Subject: Bench press for crimping terminals

Hello,

We make wiring looms for control cabinets, and most terminals are still squeezed on with hand tools. We need an air-powered bench press that crimps them onto stripped wire. We would take 300 presses a year. Every bench has filtered, oiled air at 5 to 6 bar on a 7.2 mm quick coupling. There is no mains.

The first dies are for insulated terminals to DIN 46237 for 1, 2.5 and 6 mm² wire, up to 5.3 mm over the insulation. With the dies shut we need at least 20 kN at 5 bar. Some jobs need the dies to open at least 12 mm. The crimp height must adjust in steps of 0.1 mm or finer. The dies must turn in steps of 30° or finer, so that the wire can come from any side. One operator makes up to 1,000 crimps an hour, and the press should count them, in total and by batch.

Both hands hold the work. The dies must never close while a finger can reach into a gap of more than 6 mm, and one stuck part in the guarding must not start a stroke. If the operator lets go before the terminal is gripped, the dies must open; after that, the crimp should finish. Restoring the air must never start a stroke. With the air off, the setter closes the dies with a 12 mm spanner.

The press may take up 300 mm of width, 350 mm of depth and 550 mm of height. Two people must be able to lift it, so 40 kg at most.

Your maker would be a general machine and sheet-metal shop. It has no foundry and no injection moulding, and one fitter builds each press.

Regards

# The design

## What the work asks

I size the press for 25 kN, a quarter above the 20 kN asked. 1,000 crimps an hour leave 3.6 s for each, handling included. Both hands are busy, so a pedal starts the stroke. With no mains, drive and interlocks run on air, and the counters on their own cells.

## Force, frame and guarding: the options

| Choice | Option | At the brief's limits | Result |
|---|---|---|---|
| Drive | Cylinder straight onto the ram | 20 kN / 0.5 N/mm² = 40,000 mm², so a 250 bore; it overhangs the dies by 125 mm and sweeps 0.59 l in 12 mm | Blocks the view, uses much air |
| | 63 bore and plain lever | Ratio 20,000 / 1,560 = 12.8, so 154 mm of piston stroke; about 447 mm from pin to pin with the rod out (body 244, rod 154, ends 49), on a pivot 78 mm up | 25 mm left for lever end, stop and cover |
| | 63 bore, lever and toggle | 70 mm of piston travel for 14 mm of ram, 0.22 l swept | Chosen |
| Frame | Solid C, 72 mm thick | About 54 kg | Over 40 kg |
| | One plate beside the mechanism | 25 kN acts 36 mm off the plate: 900 N m sideways | Twists the dies |
| | Two 10 mm plates, 52 mm apart | Load between them, pins held at both ends | Chosen |
| Guarding | Two-hand buttons | Hands hold the wire | Fails |
| | Light curtain | Needs mains | Fails |
| | Two clear sliding guards | Shut to a slit for the wire | Chosen |

## The toggle

The cylinder lifts a 71.5 mm lever. Its 20 mm crank pushes the knee of a toggle with two 38 mm links. With the dies shut, each link stands 6.6° from straight. The ratio from piston to ram is then 27, so 1,560 N at 5 bar would give 42 kN without friction. With a friction of 0.1 in the bushes I expect about 25 kN.

The toggle stops 0.5 mm short of straight. If the crimp height is set too low, the press stalls, at an estimated 31 kN at 6 bar, where a straight toggle would be limited only by the frame's stretch.

- **Toggle bushes:** 25 kN on two bushes of 20 x 10 mm is 63 N/mm², and 78 at the 31 kN stall, against a rating of 100. Without friction, 50.5 kN would give 126, so the stall force must be measured and the regulator capped if it passes 40 kN.
- **Crank bush:** at 6 bar and without friction, 12 kN on 12 x 10 mm is 100 N/mm². That is all of its rating.
- **Side thrust:** with friction, the lower link pushes the crosshead forward with 25 kN x tan 9.6° = 4.2 kN. A bronze gib takes it at the height of the ram pin, on about 374 mm²: 11 N/mm². The ram's own bushes are spared it.

## The frame

Hardened dowels carry the anvil's force into the plates, so the anvil's screws need not work in shear. Each of the four 10 mm dowels takes 6.25 kN, or 80 N/mm². In the lower jaw, on the ram's axis, 12.5 kN x 24 mm = 300 N m bends two plates 50 mm deep, less a countersink: about 60 N/mm² in steel that yields at 355. At 31 kN both stresses are a quarter higher. Fatigue isn't covered yet: the plates' holes and the top pin's necks must be worked out before release. Stiffness matters too. Guide play and frame spring may take an estimated 0.12 mm of the punches' 0.15 mm side clearance.

The base wings are aluminium. In steel they would add about 4 kg.

## Two strokes, one pedal

A sprung arm under the lever stops its return at 5.4 mm of opening. Pushed in and turned 60°, it clears the lever and the dies open 14 mm. A solid stop on the adjusting ring keeps the short opening to 5.9 mm.

On both strokes the guards shut first, to 5.6 mm, which passes a 5.3 mm wire. Each guard works two valves in opposite ways: shut, it presses one open; as it opens, a ramp forces the other shut. All four lie in series with the start signal, so one stuck stem cannot pass it.

Until 2.5 mm before closure, releasing the pedal opens the dies. From there a cam on the shaft lets closing air stand in for the pedal until the lever reaches its end valve. The main valve's spring opens the dies, so returning air alone starts nothing.

## Tooling and setting

The adjusting ring has a 1.5 mm pitch and 30 lines, so 0.05 mm a line. Each die holder has 16 detents, 22.5° apart. The adapters slide out forward in T-slots. The main shaft ends in a 12 mm square outside the right plate.

## Materials and processes at 300 a year

At this volume bar, plate and profile suit the shop, with no casting or injection mould.

| Pieces | Material | Process | What it asks of the shape |
|---|---|---|---|
| Side plates | S355, 10 mm | Laser, mill, tap, powder coat | Flat, worked from two sides |
| Base wings, guide block, cylinder mount | 6061-T6 | Mill | Ram bush seats bored in one pass |
| Anvil, guide bridge | C45 | Mill, blacken | Dowel holes reamed |
| Links, fork, crosshead | 42CrMo4 | Mill; turn the crosshead's spigot | Constant outline, bores reamed |
| Lever cheeks, rod eye | C45 | Mill; turn and mill | Cheek holes in one set-up |
| Main shaft, crank and stop pins | 16MnCr5 | Turn, case-harden, grind | Undercuts at ground shoulders |
| Ram, holders, adapters | 42CrMo4 | Turn or mill, harden, grind | Rounded inside corners |
| Seats, adjusting ring | 42CrMo4 | Turn, blacken | Cross holes in line |
| Dies | O1 | Mill, harden, grind, wire-erode | Nests open on both sides |
| Gib | CuSn12 | Mill, fit | A plain face to fit |
| Guards | Polycarbonate | Hot-bend strip, rout | One U-section |
| Guard rails; sliders, cam | 6063-T6; acetal | Saw profile; mill | Constant section; flat shapes |
| Side and head covers | DC01 | Laser, fold, roll, powder coat | Open bends |
| Round cover | ABS | Vacuum-form | Draft, rounded edges |

Bought: cylinders, valves, regulator, gauge, fittings, hoses, needle bearings, bushes, counters, reed switch, feet and fasteners.

## Order of assembly

1. Fit the left plate with its bearing, pins, wing and feet, then the anvil.
2. Build ram unit, lever and the toggle's lower half on the bench, and slide them onto the plate together, between the two upper links.
3. Add bridge, spacers and regulator; close with the right plate.
4. Fit the gib to 0.03 mm of play.
5. Slide the cylinder in from below and its two pins from the left. It comes out the same way with the frame closed.
6. Add dies, guards, valves and hoses, then counters and covers. Test leaks, interlocks, force and crimp height.

## Check against the brief

- **20 kN at 5 bar, dies shut:** about 25 kN estimated; to be tested.
- **First dies:** one nest each for 1, 2.5 and 6 mm². Sample crimps at 5 bar must prove them; if one stalls, its nest must change.
- **Opening of 12 mm:** met, 14 mm, or 12.5 mm with the ram set at its lowest.
- **Finger gap of 6 mm:** met with the guards shut, at 5.6 mm. Not shown as the start signal passes: 6.0 mm, if each valve is set to its guard's last 0.2 mm, leaves nothing for the guards' play and bending. The slit must be measured at its widest, and the valves set closer to shut if it passes 6 mm. The short stroke alone would meet it between the dies' lands, at most 5.9 mm, but not at the nests of the first dies: the largest stands open up to 5.9 + 4.4 = 10.3 mm. So the pedal's signal shuts the guards and passes their four valves on both strokes, with no way round them; the 1.1 s below already covers the time. The signal that finishes a crimp after an early release also keeps the guards shut.
- **One stuck part in the guarding:** met for the guard valves, missed at the one main valve they all work. If that sticks while closing, an early release opens the guards but not the dies, so a second valve must be able to vent the closing air by itself. Nothing monitors the guard valves, so the operator tests the guards each shift. That test can't show a single stuck valve, as its partner still blocks the start. The circuit must check all four, and both valves in the closing air, between strokes and refuse the next one if any is stuck; how has to be worked out, and it will take more valves.
- **Early release, finishing:** provided in the circuit; to be tested. But the cam takes over with the nests still 5.3, 5.7 and 6.9 mm open, and a thinner terminal isn't gripped by then. The cam's flat must be laid out from the terminals' diameters.
- **Restored air:** with the pedal up, nothing starts. Missed if the pedal is held down as the air returns. The pedal's signal must pass a self-holding valve that shuts when the air fails and opens again only by a hand button pushed with the pedal up, at the cost of one push each time the air is turned on.
- **Height steps and die steps:** met, 0.05 mm and 22.5°. The wire can come from the front, left or right, but not from behind, where the frame stands; please tell me whether that is enough.
- **1,000 crimps an hour:** met by calculation. Guards and ram need about 1.1 s of the 3.6 s.
- **Counting:** met, two battery counters on one reed switch.
- **Air coupling, spanner:** met, 7.2 mm plug and 12 mm square.
- **Size:** met, 234 x 303 x 478 mm with the feet screwed in. The pedal and its hose lie outside this.
- **40 kg:** met, an estimated 30 to 33 kg.
- **Shop and fitter:** met; no castings or injection mouldings to make, and the units are built on the bench. Whether your maker can harden, wire-erode and vacuum-form, or must buy that in, is still to be asked.

Two trade-offs remain. Full force exists only in the last 0.15 mm; 1 mm before closure I expect 15 kN at 6 bar, 12.5 kN at 5 bar. And the toggle can be changed only with the right plate off.

The model that follows doesn't yet have the second valve in the closing air, the check on the valves, the restart button or the cam's new flat. All four protect your operators' hands, so I won't release the press until they are built in and tested.

design.py (build123d, millimetres) builds the pieces and their assembly, and ends with product, the parts list, where each made piece names the folder of its shop programs. Its other words: bodies: what moves as one, the first standing still; joins: how the copies of a body hold; joints: a tree, each at 0 in the pose drawn; stops: copies that meet at the end of a range; loops: pins that close a linkage; followers: pushed along until they touch; springs: their two ends; order: each copy with the way it comes from, and how far; show: about six seconds of the product at work; beside: lies by the product; yearly: how many are made in a year; spec: the ratings, loads, sizes and flows of such a product; drives: what moves each axis; tools: tool points with their payload; harnesses: wires and cables with their ends, holds and runs, cut to length. Part 1 of 5:

FILE: design.py
"""Pneumatic bench crimping press, 25 kN, with a 5.4 or 14 mm stroke and two sliding guards."""
from math import acos, atan2, cos, degrees, dist, radians, sin, tan

from build123d import *

# Places on the side plates are (y, z); their angles run from +y toward +z.

RIGHT, LEFT, BACK, FRONT, UP, DOWN = (1, 0, 0), (-1, 0, 0), (0, 1, 0), (0, -1, 0), (0, 0, 1), (0, 0, -1)
STANDS, HANGS = (Align.CENTER, Align.CENTER, Align.MIN), (Align.CENTER, Align.CENTER, Align.MAX)
HANDS = (-1, 1)  # left, right


def polar(centre, radius, angle):
    return centre[0] + radius * cos(radians(angle)), centre[1] + radius * sin(radians(angle))


def heading(start, end):
    return degrees(atan2(end[1] - start[1], end[0] - start[0]))


# Standard threads and screws
G18, G14 = 9.73, 13.157  # ISO 228 G1/8 and G1/4
PITCH = {3: 0.5, 4: 0.7, 5: 0.8, 6: 1, 8: 1.25, 10: 1.5, 12: 1.75, G18: 0.907, G14: 1.337}
CAP_HEAD = {3: (5.5, 2.5), 4: (7, 3), 5: (8.5, 4), 6: (10, 5), 8: (13, 6)}  # ISO 4762: diameter, key
BUTTON_HEAD = {3: (5.7, 2), 4: (7.6, 2.5), 5: (9.5, 3)}  # ISO 7380: diameter, key
SUNK_KEY, SUNK_HEAD = {3: 2, 4: 2.5, 5: 3, 8: 5}, 2.24  # ISO 10642: key; head in diameters
SPRING_PIN = {3: (0.6, 0.6, 0.36), 4: (0.8, 0.75, 0.48)}  # ISO 8752: wall, taper, slot
E_CLIP_D, E_CLIP_T, E_GROOVE_D, E_GROOVE_W = 18.5, 1.1, 9, 1.15  # DIN 6799, size 9
CLEAR = {3: 3.4, 4: 4.5, 5: 5.5, 6: 6.6, 8: 9}
RUN, PRESS = 0.04, 0.03  # off, or onto, the shaft
BUSH_PRESS, RAM_BUSH_PRESS, SLEEVE_PRESS = 0.045, 0.06, 0.04  # bushes come oversize, ISO 3547 and ISO 4379
END_PLAY, EDGE, PIN_LEAD = 0.2, 0.5, 0.8
ROOT_R = 0.5  # inside corners of hardened pieces
CENTRE_D, FREE_LENGTH = 3, 4  # centre holes, in pins longer than so many diameters
RELIEF_W, RELIEF_DEPTH = 3, 1.2  # of threads with a pitch of 1.5

# Base
BASE_Z, BASE_T, BASE_W, BASE_L = 47, 20, 234, 260
BASE_TOP = BASE_Z + BASE_T
BASE_CORNER, BASE_EDGE = 15, 2.5
FOOT_X, FOOT_Y, FOOT_THREAD = 97, 110, 12
PAD_D, PAD_H, FOOT_NUT_H, FOOT_TOP = 26, 20, 10.8, BASE_TOP - 1
WING_SCREWS, WING_THREAD_L = [(y, BASE_Z + BASE_T / 2) for y in (-88, -35, 35, 88)], 22

# Side plates
GAP, PLATE_T, PLATE_EDGE = 52, 10, 1
INNER, OUTER = GAP / 2, GAP / 2 + PLATE_T
FRONT_Y, REAR_Y, TOP_Z = -BASE_L / 2, BASE_L / 2, 477.5
KINK_Z, BACK_SLOPE, CROWN_R = 321, 27, 100
NOSE_Y, NOSE_R, CHIN_Z, NECK_Z, CHIN_R = -148, 60, 392, 339, 150
THROAT_Y, JAW_Z, ANVIL_TOP = -58.5, 196, 96
JAW_R, THROAT_TOP_R, THROAT_FOOT_R = 15, 30, 40
RAM_Y = -88
SLOT_Z, SLOT_L, SLOT_H, SLOT_CHAMFER = 341, 50, 8, 4
SPACER_D, SPACERS = 22, [(-40, 463), (90.5, 364)]
STUB_D, STUB = 14, (-127, 447)
SPACER_THREAD_L = 13
BAR_D, BAR_END_D, COVER_BARS = 10, 6, [(-124, 368.5), (120.5, 296)]
SHOULDERS = GAP - 0.1  # of the bars and pins that lie captive between the plates
FRONT_WAY, REAR_WAY, LOW_WAY = (-22, 290), (71, 300), (72, 92)  # hoses pass straight through both plates, clear of the cylinder's way out
HEAD_WAY, HOSE_CHAMFER, SHARED_WAYS = (-6, 457), 1, [(FRONT_WAY, 16), (REAR_WAY, 24), (LOW_WAY, 12)]
HOSE_HOLES = {-1: [*SHARED_WAYS, (HEAD_WAY, 20)], 1: SHARED_WAYS}
ROD_PORT_HOLE_D, CAP_PORT_HOLE_D, GAUGE_HOLE_D, INLET_HOLE_D, RESET_HOLE_D = 26, 20, 10.5, 13.5, 12.5

# Tie brackets
TIE_T, TIE_W, TIE_FOOT, TIE_LEG, TIE_SCREW = 1.5, 12, 14, 41.5, 9
TIE_SLOT, TIE_PITCH, TIE_LOW = (5, 2.5), 9, 14.5  # three hoses lie between four slots
HEAD_TIE, HEAD_TIE_ANGLE, HEAD_TIE_THREAD_L = (47, 444.5), -43, 6

# Guide block and anvil
GUIDE_Z, GUIDE_H, GUIDE_REAR = 241, 80, -36
GUIDE_SCREWS, GUIDE_DOWELS = [(-47, 267), (-47, 294)], [(-47, 249), (-47, 311)]
ANVIL_REAR, ANVIL_SCREW, ANVIL_DOWELS = -42, (-51, 82), [(-112, 59), (-64, 59)]
GUIDE_DOWEL_D, ANVIL_DOWEL_D, DOWEL_L, ANVIL_DOWEL_L, GUIDE_DOWEL_IN, ANVIL_DOWEL_IN = 8, 10, 24, 30, 17, 20.5  # hardened, ISO 8734
BLOCK_THREAD_L, RAIL_THREAD_L = 17, 8.5

# Toggle, worked from the shaft by a crank and a connecting link
TOP_PIN, SHAFT = (RAM_Y, 447), (-36.5, 392)
LINK_L, LINK_R, LINK_T, TOGGLE_PIN_D, TOGGLE_BUSH_D = 38, 16, 10, 20, 24  # 25 kN put 63 N/mm2 on the bushes
TOP_PIN_END_D, TOP_PIN_FILLET = 14, 1
CRANK_R, CONROD_L, CRANK_EYE_R, CRANK_PIN_D, CRANK_BUSH_D = 20, 31.5, 10.5, 12, 15
LEVER_R, LEVER_SPREAD, LEVER_HUB_R, LEVER_END_R, LEVER_T = 71.5, 109, 15, 12.5, 12
SHORT_STROKE, LONG_STROKE, CRIMP_FORCE, SAFE_GAP = 5.4, 14, 25000, 6
SHUT_SHORT = 0.5  # the toggle stops so far short of straight: 25 kN at 5 bar, and at 6 bar it stalls at about 31
BUSH_WALL = 1
LOWER_LINK_X = LINK_T / 2 + END_PLAY
UPPER_LINK_X = LOWER_LINK_X + LINK_T + END_PLAY
FORK_W, FORK_SLOT_L, FORK_SLOT_R = 2 * (LOWER_LINK_X + LINK_T), LINK_R + 7, LOWER_LINK_X
SLEEVE_D, PIN_FLAT, PIN_FLAT_L, PIN_SCREW_L = 26, TOGGLE_PIN_D / 2 - 1, 8, 6
SHAFT_D, SHAFT_COLLAR_D, SQUARE, SQUARE_L, SHAFT_END_X = 16, 18, 12, 12, 50
SHAFT_HOLE_D, JOURNAL_D = SHAFT_D + 1, SHAFT_D - 0.01
BEARING_SEAT_D, BEARING_LIP, THRUST_D, THRUST_T = 28, 1.5, 30, 1.5
UNDERCUT_W, UNDERCUT_DEPTH = 1, 0.2  # where the wheel runs out at a ground shoulder
CHEEK_HOLE_D = CRANK_PIN_D - 1
KEY_W, KEY_L, KEY_DEPTH, KEY_HUB_DEPTH = 5, 10, 3, 2.3  # DIN 6885
STOP_PIN_D, STOP_PIN_END_D, STOP_PIN_WAY = 12, 10, 66

# Flat cylinder, 63 x 80, on a pivot between the plates
PIVOT, CLEVIS_D = (10, 78), 12  # above the base: with both its pins drawn to the left, the cylinder comes out downward
CLEVIS_HEAD_D, CLEVIS_HEAD_H, CLEVIS_TAIL, PULLER_THREAD, ROD_PIN_HOLE_D = 15, 3, 4.5, 5, 16
CYLINDER_W, CYLINDER_D, CYLINDER_L, CYLINDER_CAP, ROD_D, ROD_THREAD = 50, 92, 170, 30, 16, 10
PISTON_W, PISTON_D, PISTON_STROKE = 42, 83, 80  # the linkage takes 70.3 of it, from the rear buffer to the stop pin
MOUNT_H, MOUNT_T, MOUNT_L, MOUNT_R, MOUNT_FILLET, MOUNT_SCREW = 24, 10, 64, 12, 3, 22
EYE_L, EYE_R, EYE_W, EYE_STUD, EYE_SHOULDER = 80, 12, 16, 16, 11
LEVER_X = EYE_W / 2 + END_PLAY
KEY_X, THRUST_X, BEARING_END_X = LEVER_X + LEVER_T / 2, LEVER_X + LEVER_T, OUTER - BEARING_LIP
BEARING_SLEEVE_L = BEARING_END_X - THRUST_X - THRUST_T - END_PLAY / 2
PORT_OFFSET, PORT_END = -15, 14


def linkage(opening):
    """Ram pin, knee, crank pin and rod pin when the dies stand so far apart."""
    drop = LINK_L - (SHUT_SHORT + opening) / 2
    knee = polar(TOP_PIN, LINK_L, degrees(acos(drop / LINK_L)) - 90)
    span = dist(SHAFT, knee)
    crank = heading(SHAFT, knee) - degrees(acos((span**2 + CRANK_R**2 - CONROD_L**2) / (2 * span * CRANK_R)))
    return (RAM_Y, TOP_PIN[1] - 2 * drop), knee, polar(SHAFT, CRANK_R, crank), polar(SHAFT, LEVER_R, crank - LEVER_SPREAD)


RAM_PIN, KNEE, CRANK_PIN, ROD_PIN = linkage(SHORT_STROKE)
ROD_PIN_OPEN, ROD_PIN_SHUT = linkage(LONG_STROKE)[3], linkage(0)[3]
LEVER_ANGLE, CYLINDER_ANGLE = heading(SHAFT, ROD_PIN), heading(PIVOT, ROD_PIN)
LEVER_TO_SHUT = heading(SHAFT, ROD_PIN_SHUT) - LEVER_ANGLE
PISTON_BACK, PISTON_ON = (dist(PIVOT, pin) - dist(PIVOT, ROD_PIN) for pin in (ROD_PIN_OPEN, ROD_PIN_SHUT))
ROD_END = dist(PIVOT, ROD_PIN) - EYE_L - MOUNT_H  # above the cylinder's rear face
STOP_PIN = polar(ROD_PIN_SHUT, LEVER_END_R + STOP_PIN_D / 2, STOP_PIN_WAY)

# Stroke selector: an arm under the lever, which snaps onto one of two pins
SELECTOR, SELECTOR_D, SELECTOR_HEAD_D, SELECTOR_END_X = (-2.5, 324), 12, 14, 76
SELECTOR_ANGLE, SELECTOR_TURN, SELECTOR_PUSH = 68, 60, 3.5  # pushed in, the arm still clears the corners of the rod eye's nut
SELECTOR_SLOT_W, SELECTOR_SLOT_DEPTH, SELECTOR_HOLE_D = 1.6, 2.5, SELECTOR_HEAD_D + 1
SELECTOR_SLOT_ANGLE = 90 - SELECTOR_TURN / 2
SELECTOR_PIN_WAY = (*polar((0, 0), 1, SELECTOR_ANGLE - SELECTOR_SLOT_ANGLE + 90), 0)  # across the shaft, whose slot lies along x
MARK_R, MARK_L, MARK_W, MARK_DEPTH = 13, 7, 1, 0.3  # the slot points at one mark for each stroke
MARK_ANGLES = [SELECTOR_SLOT_ANGLE + 180 + turn for turn in (0, SELECTOR_TURN)]
INDEX_R, INDEX_D = 26, 8
INDEX_HEAD_D, INDEX_HEAD_H = 10, 3
INDEX_PINS = [polar(SELECTOR, INDEX_R, SELECTOR_ANGLE + turn) for turn in (0, SELECTOR_TURN)]
ARM_L, ARM_T, ARM_HUB_R, ARM_TIP_R, ARM_PIN_D = 47, 12.5, 12, 8, 4
TAIL_L, TAIL_R, TAIL_STOP_D, TAIL_STOP_L = 18, 4, 6, 20  # the arm's tail swings between two pins that the push doesn't clear
TAIL_FLANK = degrees(acos((ARM_HUB_R - TAIL_R) / TAIL_L))
TAIL_STOPS = [
    polar(polar(SELECTOR, -TAIL_L, SELECTOR_ANGLE + turn), -TAIL_R - TAIL_STOP_D / 2 - RUN, SELECTOR_ANGLE + turn + hand * TAIL_FLANK)
    for hand, turn in zip(HANDS, (0, SELECTOR_TURN))
]
SELECTOR_TAIL_X = -OUTER
SPRING_D, SPRING_WIRE, SPRING_COILS, SPRING_FREE = 16, 1.25, 8, 55

# Tooling, from the anvil up
HOLDER_D, HOLDER_H, LOWER_SEAT_H, UPPER_SEAT_H, GROOVE_Z = 45, 18, 12, 25, -5
SEAT_SPIGOT_D, SEAT_SPIGOT_L, SEAT_SCREW_Z, SEAT_PIN_R = 24, 12, -6, 15
SEAT_HEAD_ROOM, SEAT_PIN_HOLE, SOCKET_SPARE = 11, 3.1, 0.5
HOLDER_SPIGOT_D, HOLDER_SPIGOT_L, GROOVE_D, GROOVE_W, DETENTS = 18, 11, 15, 5.2, 16
SPIGOT_RELIEF_D = HOLDER_SPIGOT_D - RUN - 2 * UNDERCUT_DEPTH
DIMPLE_D, DIMPLE_DEPTH, PLUNGER_R, BALL_D, BALL_OUT = 2, 0.6, 8, 3, 0.9
TEE_W, TEE_H, TEE_NECK_H, UPPER_NECK_W, TEE_PLAY = 18, 3, 6, 7, 0.15
TEE_FLOOR, TEE_SCREW_DEPTH, FOOT_W = HOLDER_H - TEE_NECK_H - TEE_H, (HOLDER_D - TEE_W) / 2 + 1.5, TEE_W - 0.4
ADAPTER_L, ADAPTER_W, LOWER_ADAPTER_H, UPPER_ADAPTER_H = 35, 11, 25, 16
ADAPTER_CHAMFER, ADAPTER_LIFT, ADAPTER_SOLE, ADAPTER_LEDGE = 1.5, 1, -TEE_NECK_H - TEE_H, -TEE_NECK_H - TEE_PLAY
LOWER_SLOT, UPPER_SLOT = (4.5, 17), (5.5, 10.5)  # width, depth
ADAPTER_STOP_D = 3
WING_END = 4.5  # the T-foot's wings end here, so an adapter lifts out after 22 mm, short of rail and guard
TEE_SCREW_L, UPPER_SCREW_SLANT = 12, 10  # the upper adapter's screw looks down, so its key passes under the guard
ADAPTER_STOP_Y = (ADAPTER_L + ADAPTER_STOP_D) / 2 + END_PLAY  # the play lets the shut dies line themselves up
DIE_L, DIE_W, DIE_SHUT_H, LOWER_DIE_H, TANG_H, TANG_CHAMFER, DIE_SCREW_Z = 32, 9, 12, 8.5, 10, 3, 5.5
# y, width, height: insulated terminals (DIN 46237) of 6, 2.5 and 1 mm2, whose wires, 5.3 across at most, pass the shut guards.
# The safe gap lies between the dies' lands; a nest stands open by its own height more, so the guards shut on the short stroke too.
NESTS = [(-8.5, 8, 4.4), (1, 6.2, 3.2), (9.5, 5, 2.8)]
NEST_AXIS, PUNCH_DISH = 6, 0.15  # the punches are hollowed by that share of the nest's height
PUNCH_PLAY = 0.15  # a side; at 25 kN the guides' play and the frame's spring take up to 0.12 of it
ROOT_RELIEF = 3
LOCATOR_Y, LOCATOR_Z = 10, 12
LOWER_HOLDER_Z = ANVIL_TOP + LOWER_SEAT_H
LOWER_ADAPTER_Z = LOWER_HOLDER_Z + HOLDER_H
LOWER_DIE_Z = LOWER_ADAPTER_Z + LOWER_ADAPTER_H
CRIMP_Z = LOWER_DIE_Z + NEST_AXIS
UPPER_DIE_Z = LOWER_DIE_Z + DIE_SHUT_H + SHORT_STROKE
UPPER_ADAPTER_Z = UPPER_DIE_Z + UPPER_ADAPTER_H
UPPER_HOLDER_Z = UPPER_ADAPTER_Z + HOLDER_H
RAM_Z = UPPER_HOLDER_Z + UPPER_SEAT_H

# Ram, adjusting ring and crosshead
RAM_D, RAM_L, RAM_BUSH_D, RAM_BUSH_L = 35, 101, 39, 30
RAM_KEY_D, RAM_KEY_L, RAM_KEY_IN, KEYWAY_Z, KEYWAY_L = 6, 15, 2.5, 52, 26
RAM_KEY_HEAD_D, RAM_KEY_HEAD_L, RAM_KEY_SCREW = 8, 11, 10
RAM_KEY_SEAT = RAM_D / 2 - RAM_KEY_IN + RAM_KEY_L  # from the ram's axis
KEYWAY_W, KEYWAY_DEPTH = RAM_KEY_D + 0.05, RAM_KEY_IN + 0.5
WIPER_D, WIPER_H = 47, 4  # oiled felt ring DIN 5419, squeezed from 5
WIPER_PLATE_T, WIPER_SCREWS = 3, [(sx * 19, sy * 33) for sx in HANDS for sy in HANDS]
RING_D, RING_NECK_D, RING_HOLE_Z, RING_HOLES, RING_SCREW_L = 45, 30, -8, 8, 16
RING_CHAMFER, TOMMY_D, LINE_W, LINE_DEPTH = 2, 4.2, 0.5, 0.25
RING_THREAD, RING_PITCH, RING_STUD, RING_LINES = 24, 1.5, 25, 30  # 0.05 mm a line
CROSSHEAD_H, CROSSHEAD_L, CROSSHEAD_FLOOR, CROSSHEAD_SPIGOT_L, CROSSHEAD_NOSE_R = 23, 38, 6.5, 13, 6
RING_Z = RAM_PIN[1] - CROSSHEAD_H
RING_RISE, RING_DROP = SAFE_GAP - SHORT_STROKE - 0.1, 1.5  # the ram meets the ring's shoulder before the short stroke opens to the finger-safe gap
RING_H = round(RING_Z - RAM_Z - RAM_L - RING_RISE, 1)

# Crosshead guide: the toggle thrusts forward with up to 4.2 kN, 11 N/mm2 on a gib at the height of the ram pin
GIB_T, GIB_W, GIB_Z, GIB_PLAY, GIB_SCREWS = 4, GAP - 1, (364, 400), 0.03, [(-8, 393), (8, 393)]
BRIDGE_T, BRIDGE_Z, BRIDGE_CHAMFER = 16, (367.5, 411), 13.5  # the chamfer clears the cover bar
BRIDGE_Y = RAM_Y - CROSSHEAD_L / 2 - GIB_T
BRIDGE_DOWELS = [(BRIDGE_Y - BRIDGE_T / 2, z) for z in (383, 403)]

# Guards
GUARD_T, GUARD_X, GUARD_Y, GUARD_REAR, GUARD_CORNER_R = 5, 44, -145, -61, 6
GUARD_R = 2 * GUARD_T  # outside of the hot bend
GUARD_TRAVEL, GUARD_SINK, GUARD_SINK_D = 25, 1.5, 7
GUARD_SLIT = 5.6  # left for the wire between the shut guards, centred on the crimp
GUARD_OPEN = GUARD_SLIT / 2 + GUARD_TRAVEL
UPPER_GUARD_Z, LOWER_GUARD_Z, LOWER_GUARD_STEP = (CRIMP_Z + GUARD_OPEN, 322), (24, CRIMP_Z - GUARD_OPEN), 69
PROP_AT, PROP_SIZE = (55, 160), (55, 25, 15)  # the setting spacer
UPPER_TONGUE_Z, LOWER_TONGUE_TOP, TONGUE_Y, SHOULDER_Y = (241, 262), 121, -18, -50
GUARD_HOLE_D, UPPER_KEY_HOLE_Z, LOWER_KEY_HOLE_Z, SIDE_KEY_HOLE_Z = 6, UPPER_HOLDER_Z - SHORT_STROKE - GROOVE_Z, LOWER_HOLDER_Z + GROOVE_Z, 118.5
RAIL_W, RAIL_H, RAIL_L, RAIL_FLOOR, RAIL_LIP, RAIL_ROOM, RAIL_MOUTH = 17, 6.5, 100, 2.8, 1.5, 14, 10
RAIL_HOLES = (20, 40, 60, 80)
RAIL_Z = (LOWER_KEY_HOLE_Z - RAIL_HOLES[-1], 222)  # the key for the lower holder passes the rail's last hole
LOWER_RAIL_SCREWS, UPPER_RAIL_SCREWS = [RAIL_Z[0] + h for h in RAIL_HOLES[1:3]], [RAIL_Z[1] + h for h in RAIL_HOLES[1:]]
SLIDER_L, SLIDER_PITCH, SLIDER_PLAY = 20, 14, 0.15
LOWER_SLIDERS, UPPER_SLIDERS = (36.5, 88), (258.5, 310.5)
ACTUATOR_X, ACTUATOR_Y, ACTUATOR_D, ACTUATOR_NOSE, ACTUATOR_NECK, ACTUATOR_PORT = 53, -47, 15, 12, 16, -61.5  # ISO 6432, 10 x 25
CARRIER_W, CARRIER_L, CARRIER_H, CARRIER_SCREW = 30, 20, 14, 6.5
INSERT_D, ROD_NUT_H = 4, 2
ROD_OUT = ACTUATOR_NECK + GUARD_TRAVEL
BRACKET_L, BRACKET_T, BRACKET_SCREWS = 40, 6, (-7, -18)
# Each guard is guided where it is driven, by a shoulder screw (ISO 7379) in a long sleeve; a spring on that screw draws it shut
CLOSER_X, CLOSER_ROD_D, CLOSER_ROD_L, CLOSER_THREAD, CLOSER_THREAD_L, CLOSER_HEAD = 15, 8, 100, 6, 11, (13, 5.5)
CLOSER_D, CLOSER_WIRE, CLOSER_COILS, CLOSER_FREE, CLOSER_L = 11, 0.9, 22, 90, 30  # 18 N open, 10 N shut
GUARD_SLEEVE_D, GUARD_SLEEVE_SEAT_D, GUARD_SLEEVE_L = 13, 11, CLOSER_ROD_L - CLOSER_L - ROD_OUT - ROD_NUT_H
GUARD_EDGE = {-1: LOWER_TONGUE_TOP, 1: UPPER_TONGUE_Z[0]}  # the lower guard is worked on the left, the upper on the right
ACTUATOR_Z = {hand: GUARD_EDGE[hand] - hand * ROD_OUT for hand in HANDS}

# Covers
COVER_T, COVER_R, COVER_X, COVER_LIP_X = 2, 4, 81, 46.5
COVER_FRONT, COVER_REAR, FLANGE_END = -60, 87, 127
COVER_FOOT, COVER_TOP = BASE_TOP + 0.5, 336
COVER_WALL_TOP = COVER_TOP - COVER_R
LEFT_SLANT, LEFT_ROOF_Y, RIGHT_ROOF_Y, ROOF_NOTCH_Y = (78, 104), 4, -53, -21
FLANGE_SCREWS = [(120.5, z) for z in (89, 199, 309)]
COVER_POSTS = {-1: [(-40, 319.5), (-19, 84)], 1: [(-40, 319.5), (-11, 83)]}
POST_D, POST_STUD, POST_RELIEF, POST_FLAT, POST_FLATS = 8, 8, 2, 0.5, (16, 24)
STRIP_T, STRIP_W, STRIP_IN, LIP_SLOPE, LIP_BACK, LIP_FRONT, TAIL_Z = 1.5, GAP - 1, 1.5, 20, 11, 10, 288
STRIP_CHIN_R, PANEL_Y = 120, REAR_Y - STRIP_IN
POT, POT_D, POT_END_D, POT_H, POT_RIM, POT_R, POT_T = (-22, 404), 143, 134, 75, 12, 8, 3
POT_SCREW, POT_DIMPLE_D, POT_DIMPLE_H, POT_POST_D = (0.5, 363), 16, 3, 10
POT_DIMPLE, POT_RIM_DRAFT = (POT[0] - POT_SCREW[0], POT_SCREW[1] - POT[1]), 0.7  # the rim has draft
RIM_SCREWS = [polar(POT, POT_D / 2 - POT_T - CAP_HEAD[4][0] / 2, angle) for angle in (30, 210)]  # their heads keep the pot from swinging
HOSE_NOTCH, LEAD_NOTCH, NOTCH_R, WIRE_X = (48, 38), (10, 16), 3, -48  # ways for the hoses and the counter leads

# Counter box
BOX_W, BOX_H, BOX_L, BOX_FRONT, BOX_Z = 70, 76, 50, -148, 401
BOX_WALL, BOX_FOOT_WALL, BOX_LID_T, BOX_SCREW_IN = 3, 6, 2, 3.5
BOX_X = -OUTER - BOX_W / 2
BOX_CORNERS = [(sx * (BOX_W / 2 - BOX_SCREW_IN), sy * (BOX_H / 2 - BOX_SCREW_IN)) for sx in HANDS for sy in HANDS]
BOX_MOUNTS = [(-135, 388), (-110, 420)]
COUNTER_W, COUNTER_H, COUNTER_L, COUNTER_CUT, COUNTER_BEZEL = 48, 24, 38, (45, 22.2), 2.5  # DIN 43700
COUNTER_RISES = (17.5, -17.5)
DISPLAY, DISPLAY_AT, COUNTER_KEY, COUNTER_KEY_AT = (38, 10), (0, 4), (6.5, 3.5), (14.5, -6)

# Air parts
TUBE_D, POWER_TUBE_D, TUBE_PLAY = 4, 6, 0.2
PUSH_IN_D = TUBE_D + TUBE_PLAY
PORT_L, PILOT_PORT_L, PILOT_STUD = 8.5, 5, 4  # depth of G1/8 and M5 ports, length of an M5 fitting's thread
INLET, KNOB_D, KNOB_HOLE_D = (83, 141), 27, 33
REGULATOR_H, BONNET_END, KNOB_END, DISTRIBUTOR_H, OUTLET_PITCH = 36, 39, 67, 34, 14
OUTLETS = [(sx * OUTLET_PITCH / 2, sy * OUTLET_PITCH / 2, DISTRIBUTOR_H) for sx, sy in ((1, -1), (1, 1), (-1, 1))]
INLET_HEX, GAUGE_HEX, BALL_VALVE_L, BALL_VALVE_MALE, BALL_VALVE_BORE = 10, 9, 42, 9, 5.5
BALL_VALVE_X = OUTER + INLET_HEX + BALL_VALVE_L / 2 - BALL_VALVE_MALE
HANDLE_TIP, HANDLE_TAIL = 12, 14
VENT_D = 2  # shut, the ball lets the air out of the press
WORKING_BAR, GAUGE_STEP = 6, 27  # degrees a bar
RESET, RESET_THREAD, RESET_NECK, RESET_PORT = (69, 404), 12, 15, (0, -14, -16)
RESET_L, RESET_ELBOW_ANGLE = 24, 105
LEGEND_SIZE, LEGEND_DROP = (36, 10, 0.5), 14.5
PEDAL_PORT_X, PEDAL_PORT_Z, RISER_Y = 19, 87, 114
BLOCK_Y, BLOCK_Z, BLOCK_SCREW = (100, PANEL_Y - STRIP_T), (72, 97), (107, 79)
PASSAGE_L, RISER_L = BLOCK_Y[1] - RISER_Y + 3, BLOCK_Z[1] - PEDAL_PORT_Z - 0.5
FITTING_H = 16.7
MAIN_VALVE, MAIN_VALVE_SIZE, WORK_PORT, EXHAUST_PORT = (31.5, 188), (27, 90, 18), 9, 16
MAIN_VALVE_HOLES = [(-8, -31), (8, 31)]
VALVE_T, STEM_D, STEM_OUT, STEM_TRAVEL, STEM_PRESS = 14, 4, 5, 3, 2  # the small valves
LIMIT_SIZE, LIMIT_HOLES, LIMIT_PORTS = (26, 22), [(-5, -3.5), (5, -3.5)], [(-7, -16), (7, -16)]  # outlet, inlet; a shut valve vents its outlet
INTERLOCK_HOLES, INTERLOCK_SHIFT = [(-8, -6), (8, -6)], 2  # slots: each valve is set to switch in its guard's last 0.2
ROLLER_D, ROLLER_W, ROLLER_OUT, ROLLER_SWITCH = 8, 8, 12, 1  # the roller keeps a guard's edge even if that is pressed against the plate
GUARD_ROLLER_Z, RAMP_ANGLE, RAMP_L = {-1: 117, 1: 245}, 30, 6  # a ramp on each guard frees its roller only when the guard is shut
RAMP_RUN = (STEM_PRESS + ROLLER_D / 2 * (1 / cos(radians(RAMP_ANGLE)) - 1)) / tan(radians(RAMP_ANGLE))
LOGIC_SIZE, LOGIC_HOLES, LOGIC_PORTS = (26, 22), [(-9, -6.5), (9, -6.5)], [(-7, 5), (0, -5), (7, 5)]
END_VALVE_ANGLE, END_VALVE_ALONG = 40, 65
SENSOR_Y, SHUTTLE_VALVE, GUARD_VALVE, JUNCTIONS = -23, (-32, 434), (40, 170), [(42, 262), (36, 112)]
CAM_R, CAM_T, CAM_X, CAM_BORE, CAM_FLAT = 24, 10, -38, 12, 5
HOLD_OPENING, CAM_LOW = 2.5, CAM_R - STEM_PRESS - 0.5  # a flat on the cam frees its roller so far from shut, where the dies take hold of the terminal
CAM_LOW_ANGLE = LEVER_ANGLE - heading(SHAFT, linkage(HOLD_OPENING)[3]) - degrees(acos((CAM_LOW + ROLLER_D / 2) / (CAM_R + ROLLER_D / 2 - STEM_PRESS + ROLLER_SWITCH)))
REED_ANGLE, CAM_SCREW_ANGLE = 130, LEVER_ANGLE - 90
SHAFT_TAIL_X, SHAFT_TAIL_R, MAGNET_D, MAGNET_L = CAM_X - CAM_T - 1, (CAM_BORE - 0.1) / 2, 6, 18  # the magnet is screwed down onto the shaft
REED_SIZE, REED_HOLES, REED_GAP = (24, 14, 10), [(-7, -10), (7, -10)], 1.5
REED_LOBE = 6  # the magnet stops short of the reed's middle, where it would let go and count twice
TWIN_RINGS, TWIN_REACH, TWIN_H = [(10, POWER_TUBE_D, 1), (26, TUBE_D, -1)], 21, 33  # of the twin banjo: height, tube, side
THROTTLE, THROTTLE_L, THROTTLE_T, THROTTLE_HOLES = (70, 242), 40, 9.4, [(7.5, -5.5), (7.5, 5.5)]
ELBOWS = {  # thread, tube, height, reach
    "pilot": (5, TUBE_D, 12, 18.5), "guard": (5, TUBE_D, 12, 18.5), "valve": (G18, POWER_TUBE_D, 14, 21), "cylinder": (G18, POWER_TUBE_D, 20, 21),
}

# Full-complement needle bearing HN1612
NEEDLE_BEARING_BORE = 16  # shaft diameter, inside the needles
NEEDLE_BEARING_OD = 22  # outside diameter, once pressed in
NEEDLE_BEARING_L = 12  # width
NEEDLE_BEARING_NEEDLE = 2  # needle diameter
NEEDLE_BEARING_N = 28  # needles
NEEDLE_BEARING_WALL = 1.0  # cup wall

# Pressure gauge 40, back entry
GAUGE_D, GAUGE_DEPTH, GAUGE_NECK, GAUGE_FLATS, GAUGE_STUD = 39, 26, 8, 14, 8
DIAL_R, DIAL_Z, DIAL_BAR = GAUGE_D / 2 - 2.6, GAUGE_NECK + GAUGE_DEPTH - 5, 10
DIAL_SWEEP = DIAL_BAR * GAUGE_STEP

# Foot valve
PEDAL_AT, PEDAL_W, PEDAL_L, PEDAL_TOP, PEDAL_SKIRT = (200.5, 69, 0), 76, 102, 27, 13
PEDAL_BASE, PEDAL_HINGE, PEDAL_SWING, PEDAL_HOSE = (69, 95, 17), (40, 12), 4, (5, 9)
HOSE_COIL, HOSE_COIL_R = (-35, 225), 70


# Sketch and hole helpers

def rounded(corners):
    """A face through corners (x, y) or (x, y, radius)."""
    points, stops = [Vector(c[0], c[1]) for c in corners], []
    for k, corner in enumerate(corners):
        here, radius = points[k], corner[2] if len(corner) > 2 else 0
        back, on = (points[k - 1] - here).normalized(), (points[(k + 1) % len(points)] - here).normalized()
        half = radians(back.get_angle(on)) / 2
        crown = here + (back + on).normalized() * (radius / sin(half) - radius) if radius else None
        stops.append((here + back * (radius / tan(half)), crown, here + on * (radius / tan(half))))
    edges = []
    for k, (start, crown, end) in enumerate(stops):
        if (start - stops[k - 1][2]).length > 1e-6:
            edges.append(Edge.make_line(stops[k - 1][2], start))
        if crown is not None:
            edges.append(Edge.make_three_point_arc(start, crown, end))
    face = Face(Wire(edges))
    return face if face.normal_at().Z > 0 else -face


def folded(corners, thickness):
    """The section of a bent sheet: one face runs through corners, the metal lies to its right."""
    points = [Vector(c[0], c[1]) for c in corners]
    ways = [(b - a).normalized() for a, b in zip(points, points[1:])]
    other = []
    for corner, here, before, after in zip(corners, points, [ways[0], *ways], [*ways, ways[-1]]):
        mean = before + after
        spot = here + Vector(mean.Y, -mean.X) * (thickness / (1 + before.dot(after)))
        radius = corner[2] + (thickness if before.cross(after).Z > 0 else -thickness) if len(corner) > 2 else 0
        other.append((spot.X, spot.Y, radius))
    return rounded([*corners, *reversed(other)])


def arm(hub_r, tip_r, length, angle=0):
    """Two circles and their tangents: the hub at the origin, the tip so far out at that angle."""
    flank, tip = degrees(acos((hub_r - tip_r) / length)), polar((0, 0), length, angle)
    end = [polar(tip, tip_r, angle + a) for a in (-flank, 0, flank)]
    hub = [polar((0, 0), hub_r, angle + a) for a in (flank, 180, -flank)]
    return Face(Wire([Edge.make_three_point_arc(*end), Edge.make_line(end[2], hub[0]), Edge.make_three_point_arc(*hub), Edge.make_line(hub[2], end[0])]))


def turned(profile, mode=Mode.ADD):
    """Revolves (r, z) or (r, z, corner radius) about z."""
    revolve(Plane.XZ * rounded(profile), Axis.Z, mode=mode)


def hexagon(flats, z0, z1, mode=Mode.ADD):
    corners = [polar((0, 0), flats / 2 / cos(radians(30)), a) for a in range(0, 360, 60)]
    extrude(Pos(0, 0, z0) * rounded(corners), z1 - z0, dir=UP, mode=mode)


def block(x, y, z, mode=Mode.ADD):
    with Locations((sum(x) / 2, sum(y) / 2, sum(z) / 2)):
        Box(*(abs(b - a) for a, b in (x, y, z)), mode=mode)


def facing(point, way, x_way=None):
    """The place whose z runs that way."""
    return Plane(point, x_dir=x_way, z_dir=way).location


def bore(points, way, d, depth):
    """Flat-bottomed or through holes from points on a face."""
    with Locations(*[facing(p, way) for p in points]):
        Cylinder(d / 2, depth, align=STANDS, mode=Mode.SUBTRACT)


def sink(points, way, d, angle=90):
    with Locations(*[facing(p, way) for p in points]):
        Cone(d / 2, 0, d / 2 / tan(radians(angle / 2)), align=STANDS, mode=Mode.SUBTRACT)


def drill(points, way, d, depth):
    """Blind holes that end in the drill's point."""
    bore(points, way, d, depth)
    sink([Vector(p) + Vector(way) * depth for p in points], way, d, 118)


def core_size(d, pitch=None):
    return round(d - (pitch or PITCH[d]) + 0.01, 1)


def tap(points, way, d, depth, pitch=None):
    """Blind threads; the core hole runs three pitches further."""
    pitch = pitch or PITCH[d]
    drill(points, way, core_size(d, pitch), depth + 3 * pitch)
    bore(points, way, d, depth)


def keyway(plane, length, width, depth):
    """Its floor lies in the plane, its length along the plane's x; the corners at the floor are rounded for the quench."""
    cutter = Solid.extrude(arm(width / 2, width / 2, length - width), (0, 0, depth))
    add(plane * Pos((width - length) / 2, 0) * cutter.fillet(ROOT_R, cutter.edges().group_by(Axis.Z)[0]), mode=Mode.SUBTRACT)


def countersunk(points, way, d, depth):
    bore(points, way, CLEAR[d], depth)
    sink(points, way, SUNK_HEAD * d)


def level(places, z):
    return [(p[0], p[1], z) for p in places]


# Places in the product

def side(x, at=(0, 0), turn=0):
    """A place parallel to the side plates, whose z runs to the right."""
    return Pos(x, *at) * Plane.YZ.location * Rot(0, 0, turn)


def outside(hand, at, toward=90, x=OUTER):
    """A place on the outside of a plate, whose z runs outward and whose y points at that angle."""
    return facing((hand * x, *at), (hand, 0, 0), (0, *polar((0, 0), hand, toward - 90)))


def spot(place, *point):
    return tuple((place * Pos(*point)).position)


def way_of(place, way=UP):
    return tuple(Vector(spot(place, *way)) - place.position)


def on_plate(place, holes):
    return [spot(place, *hole, 0)[1:] for hole in holes]


LEVER_FLANK = degrees(acos((LEVER_HUB_R - LEVER_END_R) / LEVER_R)) + LEVER_ANGLE + LEVER_TO_SHUT  # normal of its upper edge, dies shut
END_VALVE_BALL = polar(polar(SHAFT, LEVER_HUB_R + STEM_D / 2, LEVER_FLANK), END_VALVE_ALONG, LEVER_FLANK - 90)
END_VALVE_AT = outside(-1, polar(END_VALVE_BALL, STEM_OUT - STEM_PRESS - STEM_D / 2, END_VALVE_ANGLE + 90), END_VALVE_ANGLE - 90, -INNER)
REED_AT = outside(-1, polar(SHAFT, CAM_R + REED_GAP, REED_ANGLE), REED_ANGLE + 180) * Pos(-REED_LOBE, 0)
SENSOR_AT = {hand: outside(hand, (SENSOR_Y, GUARD_EDGE[hand] - hand * (GUARD_TRAVEL + STEM_OUT - STEM_PRESS)), 90 * hand) for hand in HANDS}
ROLLER_AT = {
    **{name: outside(-1, (TONGUE_Y + ROLLER_OUT - STEM_PRESS, GUARD_ROLLER_Z[hand]), 180) for name, hand in zip(("lower roller", "upper roller"), HANDS)},
    "cam roller": outside(-1, polar(SHAFT, CAM_R + ROLLER_OUT - STEM_PRESS, 0), 180),
}
MAIN_VALVE_AT, GUARD_VALVE_AT = outside(1, MAIN_VALVE), outside(-1, GUARD_VALVE)
SHUTTLE_AT = outside(-1, SHUTTLE_VALVE)
JUNCTION_AT, THROTTLE_AT = [outside(-1, JUNCTIONS[0], -90), outside(-1, JUNCTIONS[1])], outside(-1, THROTTLE, -90)
ACTUATOR_AT = {hand: facing((hand * ACTUATOR_X, ACTUATOR_Y, ACTUATOR_Z[hand]), (0, 0, hand), (hand, 0, 0)) for hand in HANDS}
CYLINDER_AT = Pos(0, *PIVOT) * Rot(CYLINDER_ANGLE - 90, 0, 0) * Pos(0, 0, MOUNT_H)
CAP_PORT, ROD_PORT = (spot(CYLINDER_AT, 0, PORT_OFFSET, z)[1:] for z in (PORT_END, CYLINDER_L - PORT_END))
VALVE_SCREWS = {
    -1: [
        *(p for at in (SENSOR_AT[-1], *ROLLER_AT.values()) for p in on_plate(at, INTERLOCK_HOLES)),
        *(p for at in (GUARD_VALVE_AT, SHUTTLE_AT, *JUNCTION_AT) for p in on_plate(at, LOGIC_HOLES)),
    ],
    1: on_plate(SENSOR_AT[1], INTERLOCK_HOLES),
}
HEAD_TIE_AT = outside(1, HEAD_TIE, HEAD_TIE_ANGLE, -INNER)  # it keeps the head's two hoses off the lever
SIDE_TIE_AT = [
    outside(-1, (-16, 322)), outside(-1, (16, 200)),
    outside(-1, (83, 268), -90, -INNER), outside(1, (28, 262), 60), outside(1, (70, 272), -90),
    outside(1, (-24, 270), -90), outside(1, (38, 93), 0), outside(1, (112, 228), -90, -INNER), outside(1, (76, 330), 90, -INNER),
]
TIE_AT = [*SIDE_TIE_AT, HEAD_TIE_AT]
TIE_SCREWS = {hand: [spot(at, TIE_SCREW, 0, 0)[1:] for at in SIDE_TIE_AT if hand * at.position.X > 0] for hand in HANDS}
ROD_PORT_HOLE = (ROD_PORT[0] - 3, ROD_PORT[1])  # midway in the cylinder's swing
MARK_AT = [side(COVER_X, polar(SELECTOR, MARK_R, angle), angle) for angle in MARK_ANGLES]
MAGNET_ANGLE = REED_ANGLE - LEVER_TO_SHUT
LIP_SCREW = polar(COVER_BARS[0], BAR_D / 2 + STRIP_T, -90 - LIP_SLOPE)


# Frame

def side_plate(hand):
    """What both plates share. x and y are the product's y and z; z runs to the right."""
    inner, outer = (0, PLATE_T)[::hand]
    inward, outward = (0, 0, -hand), (0, 0, hand)
    crown_y = REAR_Y - (TOP_Z - KINK_Z) * tan(radians(BACK_SLOPE))
    outline = [
        (FRONT_Y, BASE_Z), (REAR_Y, BASE_Z), (REAR_Y, KINK_Z), (crown_y, TOP_Z, CROWN_R), (NOSE_Y, TOP_Z, NOSE_R), (NOSE_Y, CHIN_Z, CHIN_R),
        (FRONT_Y, NECK_Z, CHIN_R), (FRONT_Y, JAW_Z, JAW_R), (THROAT_Y, JAW_Z, THROAT_TOP_R), (THROAT_Y, ANVIL_TOP, THROAT_FOOT_R), (FRONT_Y, ANVIL_TOP),
    ]
    through = [
        ([TOP_PIN], TOP_PIN_END_D), ([SHAFT], SHAFT_HOLE_D), ([STOP_PIN], STOP_PIN_END_D), ([PIVOT], CLEVIS_D), ([SELECTOR], SELECTOR_D),
        (SPACERS, CLEAR[8]), (COVER_BARS, BAR_END_D), (ANVIL_DOWELS, ANVIL_DOWEL_D), (TIE_SCREWS[hand], 4),
        (FLANGE_SCREWS + COVER_POSTS[hand], 4), (VALVE_SCREWS[hand], 3), ([(ACTUATOR_Y, ACTUATOR_Z[hand] + hand * z) for z in BRACKET_SCREWS], 4),
    ]
    with BuildPart() as plate:
        extrude(rounded(outline), PLATE_T)
        chamfer(plate.edges().filter_by(Axis.Z, reverse=True), PLATE_EDGE)
        with BuildSketch(Plane.XY.offset(outer)):
            with Locations((RAM_Y, SLOT_Z)):
                SlotOverall(SLOT_L, SLOT_H)
        extrude(amount=PLATE_T, dir=inward, mode=Mode.SUBTRACT)
        chamfer(plate.faces().sort_by(Axis((0, 0, 0), outward))[-1].inner_wires()[0].edges(), SLOT_CHAMFER)
        for places, d in through:
            bore(level(places, 0), UP, d, PLATE_T)
        for place, d in HOSE_HOLES[hand]:
            bore([(*place, 0)], UP, d, PLATE_T)
            sink([(*place, 0)], UP, d + 2 * HOSE_CHAMFER)
            sink([(*place, PLATE_T)], DOWN, d + 2 * HOSE_CHAMFER)
        sink([(*TOP_PIN, inner)], outward, TOP_PIN_END_D + 2 * TOP_PIN_FILLET)
        bore([(*SHAFT, inner)], outward, BEARING_SEAT_D, PLATE_T - BEARING_LIP)
        bore(level(GUIDE_DOWELS + BRIDGE_DOWELS, inner), outward, GUIDE_DOWEL_D, DOWEL_L - GUIDE_DOWEL_IN + 0.5)
        countersunk(level([*GUIDE_SCREWS, ANVIL_SCREW], outer), inward, 8, PLATE_T)
        countersunk([(*BLOCK_SCREW, outer)], inward, 5, PLATE_T)
        countersunk(level(WING_SCREWS, inner), outward, 8, PLATE_T)
    return plate.part


def make_left_plate():
    blank = side_plate(-1)
    with BuildPart() as plate:
        add(blank)
        for places, d in [
            ([STUB], CLEAR[8]), ([RESET], RESET_HOLE_D), ([INLET], GAUGE_HOLE_D), ([POT_SCREW], 6), (RIM_SCREWS, 4),
            (on_plate(REED_AT, REED_HOLES) + on_plate(THROTTLE_AT, THROTTLE_HOLES), 3), ([ROD_PIN], ROD_PIN_HOLE_D),
        ]:
            bore(level(places, 0), UP, d, PLATE_T)
        countersunk(level(BOX_MOUNTS, PLATE_T), DOWN, 4, PLATE_T)
        tap(level(on_plate(HEAD_TIE_AT, [(TIE_SCREW, 0)]), PLATE_T), DOWN, 4, HEAD_TIE_THREAD_L)  # blind, as no cover lies over it
    return plate.part


def make_right_plate():
    blank = side_plate(1)
    with BuildPart() as plate:
        add(blank)
        for places, d in [
            (INDEX_PINS, INDEX_D), (TAIL_STOPS, TAIL_STOP_D), ([INLET], INLET_HOLE_D), ([CAP_PORT], CAP_PORT_HOLE_D), ([ROD_PORT_HOLE], ROD_PORT_HOLE_D),
            (on_plate(END_VALVE_AT, LIMIT_HOLES), CLEAR[4]), (on_plate(MAIN_VALVE_AT, MAIN_VALVE_HOLES), 3),
        ]:
            bore(level(places, 0), UP, d, PLATE_T)
    return plate.part


def make_base_wing():
    """Half of the base; the face x = 0 is screwed to a side plate."""
    width, end = BASE_W / 2 - OUTER, BASE_L / 2
    with BuildPart() as wing:
        extrude(rounded([(0, -end), (width - BASE_CORNER, -end), (width, BASE_CORNER - end), (width, end - BASE_CORNER), (width - BASE_CORNER, end), (0, end)]), BASE_T)
        chamfer(wing.edges().group_by(Axis.Z)[-1].sort_by(Axis.X)[1:], BASE_EDGE)
        feet = [(FOOT_X - OUTER, y, BASE_T) for y in (-FOOT_Y, FOOT_Y)]
        bore(feet, DOWN, FOOT_THREAD, BASE_T)
        sink(feet, DOWN, FOOT_THREAD + 1)
        tap([(0, y, z - BASE_Z) for y, z in WING_SCREWS], RIGHT, 8, WING_THREAD_L)
    return wing.part


def make_spacer():
    with BuildPart() as spacer:
        Cylinder(SPACER_D / 2, GAP, align=STANDS)
        chamfer(spacer.edges().filter_by(GeomType.CIRCLE), EDGE)
        tap([(0, 0, 0)], UP, 8, SPACER_THREAD_L)
        tap([(0, 0, GAP)], DOWN, 8, SPACER_THREAD_L)
    return spacer.part


def make_nose_stub():
    """Backs the nose of the head cover."""
    with BuildPart() as stub:
        Cylinder(STUB_D / 2, GAP - 1, align=STANDS)
        chamfer(stub.edges().filter_by(GeomType.CIRCLE), EDGE)
        tap([(0, 0, 0)], UP, 8, SPACER_THREAD_L)
    return stub.part

def make_cover_bar():
    with BuildPart() as bar:
        Cylinder((BAR_END_D - RUN) / 2, 2 * OUTER - 1)
        chamfer(bar.edges().filter_by(GeomType.CIRCLE), EDGE)
        Cylinder(BAR_D / 2, SHOULDERS)
        bore([(-BAR_D / 2, 0, 0)], RIGHT, 4, BAR_D)
    return bar.part


def make_tie_bracket():
    """Stands off a side plate at z = 0; hoses that run along y are tied to its face x = 0."""
    with BuildPart() as bracket:
        extrude(Plane.XZ * folded([(TIE_FOOT, 0), (0, 0, 2 * TIE_T), (0, TIE_LEG)], TIE_T), TIE_W / 2, both=True)
        fillet([*bracket.edges().filter_by(Axis.X).group_by(Axis.Z)[-1], *bracket.edges().filter_by(Axis.Z).group_by(Axis.X)[-1]], 2)
        with BuildSketch(Plane.YZ):
            with Locations((0, TIE_LOW + TIE_PITCH)):
                with GridLocations(0, TIE_PITCH, 1, 4):
                    SlotOverall(*TIE_SLOT)
        extrude(amount=TIE_T, mode=Mode.SUBTRACT)
        bore([(TIE_SCREW, 0, 0)], UP, CLEAR[4], TIE_T)
    return bracket.part


def make_guide_block():
    with BuildPart() as guide:
        block((-INNER, INNER), (FRONT_Y - RAM_Y, GUIDE_REAR - RAM_Y), (0, GUIDE_H))
        bore([(0, 0, 0)], UP, RAM_BUSH_D, GUIDE_H)
        bore([(0, 0, 0)], UP, WIPER_D, WIPER_H)
        chamfer(guide.edges().filter_by(GeomType.CIRCLE).group_by(SortBy.RADIUS)[0], EDGE)
        tap(level(WIPER_SCREWS, 0), UP, 4, 9)
        for hand in HANDS:
            tap([(hand * INNER, y - RAM_Y, z - GUIDE_Z) for y, z in GUIDE_SCREWS], (-hand, 0, 0), 8, BLOCK_THREAD_L)
        bore([(-INNER, y - RAM_Y, z - GUIDE_Z) for y, z in GUIDE_DOWELS], RIGHT, GUIDE_DOWEL_D, GAP)
        bore([(0, 0, GUIDE_H / 2)], BACK, RAM_KEY_D, RAM_KEY_SEAT)
        bore([(0, RAM_KEY_SEAT, GUIDE_H / 2)], BACK, RAM_KEY_HEAD_D, RAM_KEY_HEAD_L)
        tap([(0, GUIDE_REAR - RAM_Y, GUIDE_H / 2)], FRONT, RAM_KEY_SCREW, 13)  # a set screw clamps the key pin on its seat
        tap([(0, FRONT_Y - RAM_Y, z - GUIDE_Z) for z in UPPER_RAIL_SCREWS], BACK, 3, RAIL_THREAD_L)
    return guide.part


def make_guide_bridge():
    """Dowelled between the plates, it backs the gib with its face y = 0; z is the product's."""
    foot, top = BRIDGE_Z
    with BuildPart() as bridge:
        extrude(Plane.YZ * rounded([(0, foot), (0, top), (-BRIDGE_T, top), (-BRIDGE_T, foot + BRIDGE_CHAMFER), (BRIDGE_CHAMFER - BRIDGE_T, foot)]), INNER, both=True)
        bore([(-INNER, y - BRIDGE_Y, z) for y, z in BRIDGE_DOWELS], RIGHT, GUIDE_DOWEL_D, GAP)
        bore([(x, 0, z) for x, z in GIB_SCREWS], FRONT, CLEAR[4], BRIDGE_T)
    return bridge.part


def make_crosshead_gib():
    """Its back, y = 0, is fitted in the closed frame until the crosshead has its play with the ram upright."""
    with BuildPart() as gib:
        block((-GIB_W / 2, GIB_W / 2), (0, GIB_T - GIB_PLAY), GIB_Z)
        bore([(x, 0, z) for x, z in GIB_SCREWS], BACK, 4, GIB_T)
    return gib.part


def make_wiper_plate():
    with BuildPart() as plate:
        with BuildSketch():
            RectangleRounded(GAP - 1, 2 * (RAM_Y - FRONT_Y - 3), 2)
        extrude(amount=WIPER_PLATE_T)
        Hole(RAM_D / 2 + 0.5)
        bore(level(WIPER_SCREWS, 0), UP, CLEAR[4], WIPER_PLATE_T)
    return plate.part


def seat_socket(z, way):
    """Takes a holder seat's spigot, screw and pin."""
    floor = z + way[2] * (SEAT_SPIGOT_L + SOCKET_SPARE)
    bore([(0, 0, z)], way, SEAT_SPIGOT_D, SEAT_SPIGOT_L + SOCKET_SPARE)
    sink([(0, 0, z)], way, SEAT_SPIGOT_D + 1)
    tap([(0, 0, floor)], way, 6, 12)
    drill([(-way[2] * SEAT_PIN_R, 0, z)], way, 3, 6.5)


def make_anvil_block():
    height = ANVIL_TOP - BASE_Z
    with BuildPart() as anvil:
        block((-INNER, INNER), (FRONT_Y - RAM_Y, ANVIL_REAR - RAM_Y), (0, height))
        seat_socket(height, DOWN)
        for hand in HANDS:
            tap([(hand * INNER, ANVIL_SCREW[0] - RAM_Y, ANVIL_SCREW[1] - BASE_Z)], (-hand, 0, 0), 8, BLOCK_THREAD_L)
        bore([(-INNER, y - RAM_Y, z - BASE_Z) for y, z in ANVIL_DOWELS], RIGHT, ANVIL_DOWEL_D, GAP)
        tap([(0, FRONT_Y - RAM_Y, z - BASE_Z) for z in LOWER_RAIL_SCREWS], BACK, 3, RAIL_THREAD_L)
    return anvil.part


# Drive

def pin(d, length):
    with BuildPart() as plain:
        Cylinder(d / 2, length)
        chamfer(plain.edges().filter_by(GeomType.CIRCLE), PIN_LEAD)
        if length > FREE_LENGTH * d:
            sink([(0, 0, -length / 2)], UP, CENTRE_D, 60)
    return plain.part


def undercuts(d, shoulder, hands=HANDS):
    """Beside the shoulders at z = +-shoulder."""
    for hand in hands:
        near, far = hand * shoulder, hand * (shoulder + UNDERCUT_W)
        turned([(d / 2 - UNDERCUT_DEPTH, near), (d, near), (d, far), (d / 2 - UNDERCUT_DEPTH, far)], Mode.SUBTRACT)


def shouldered_pin(d, length, end_d, over_all):
    ends = pin(end_d, over_all)
    with BuildPart() as stepped:
        add(ends)
        Cylinder(d / 2, length)
        undercuts(end_d, length / 2)
    return stepped.part


def make_toggle_pin():
    """Knee pin and ram pin: a set screw on the flat holds one in the connecting link, one in the fork. The flat faces across the load."""
    blank, end = pin(TOGGLE_PIN_D - RUN, GAP - 1), PIN_FLAT_L / 2
    with BuildPart() as flatted:
        add(blank)
        notch = [(TOGGLE_PIN_D, -end), (TOGGLE_PIN_D, end), (PIN_FLAT, end, ROOT_R), (PIN_FLAT, -end, ROOT_R)]
        extrude(Plane.XZ * rounded(notch), TOGGLE_PIN_D, both=True, mode=Mode.SUBTRACT)
    return flatted.part


def top_pin_profile(spare=0):
    """From the left end, which is pressed into its plate, to the right, which slides in; spare is left for the wheel."""
    body, shoulder = (TOGGLE_PIN_D - RUN) / 2 + spare, SHOULDERS / 2 + spare
    left, right = (
        [(r - 0.3, hand * OUTER), (r, hand * (OUTER - 1)), (r, hand * shoulder, TOP_PIN_FILLET), (body - 0.3, hand * shoulder), (body, hand * (shoulder - EDGE))]
        for hand, r in zip(HANDS, ((TOP_PIN_END_D + fit) / 2 + spare for fit in (PRESS, -RUN)))
    )
    return left + right[::-1]


def make_top_pin(spare=0):
    with BuildPart() as top:
        turned([(0, -OUTER), *top_pin_profile(spare), (0, OUTER)])
    return top.part


def clevis_pin(grip):
    """Slides in until its head bears on z = 0; an E-clip keeps it, and a screw in the head draws it out."""
    r, head, groove, end = (CLEVIS_D - RUN) / 2, CLEVIS_HEAD_D / 2, grip + END_PLAY, grip + CLEVIS_TAIL
    with BuildPart() as clevis:
        turned([(0, -CLEVIS_HEAD_H), (head - EDGE, -CLEVIS_HEAD_H), (head, EDGE - CLEVIS_HEAD_H), (head, 0), (r, 0), (r, end - PIN_LEAD), (r - PIN_LEAD, end), (0, end)])
        turned([(E_GROOVE_D / 2, groove), (head, groove), (head, groove + E_GROOVE_W), (E_GROOVE_D / 2, groove + E_GROOVE_W)], Mode.SUBTRACT)
        undercuts(2 * r, 0, [1])
        tap([(0, 0, -CLEVIS_HEAD_H)], UP, PULLER_THREAD, 6)
        if grip > FREE_LENGTH * CLEVIS_D:
            sink([(0, 0, end)], DOWN, CENTRE_D, 60)
    return clevis.part
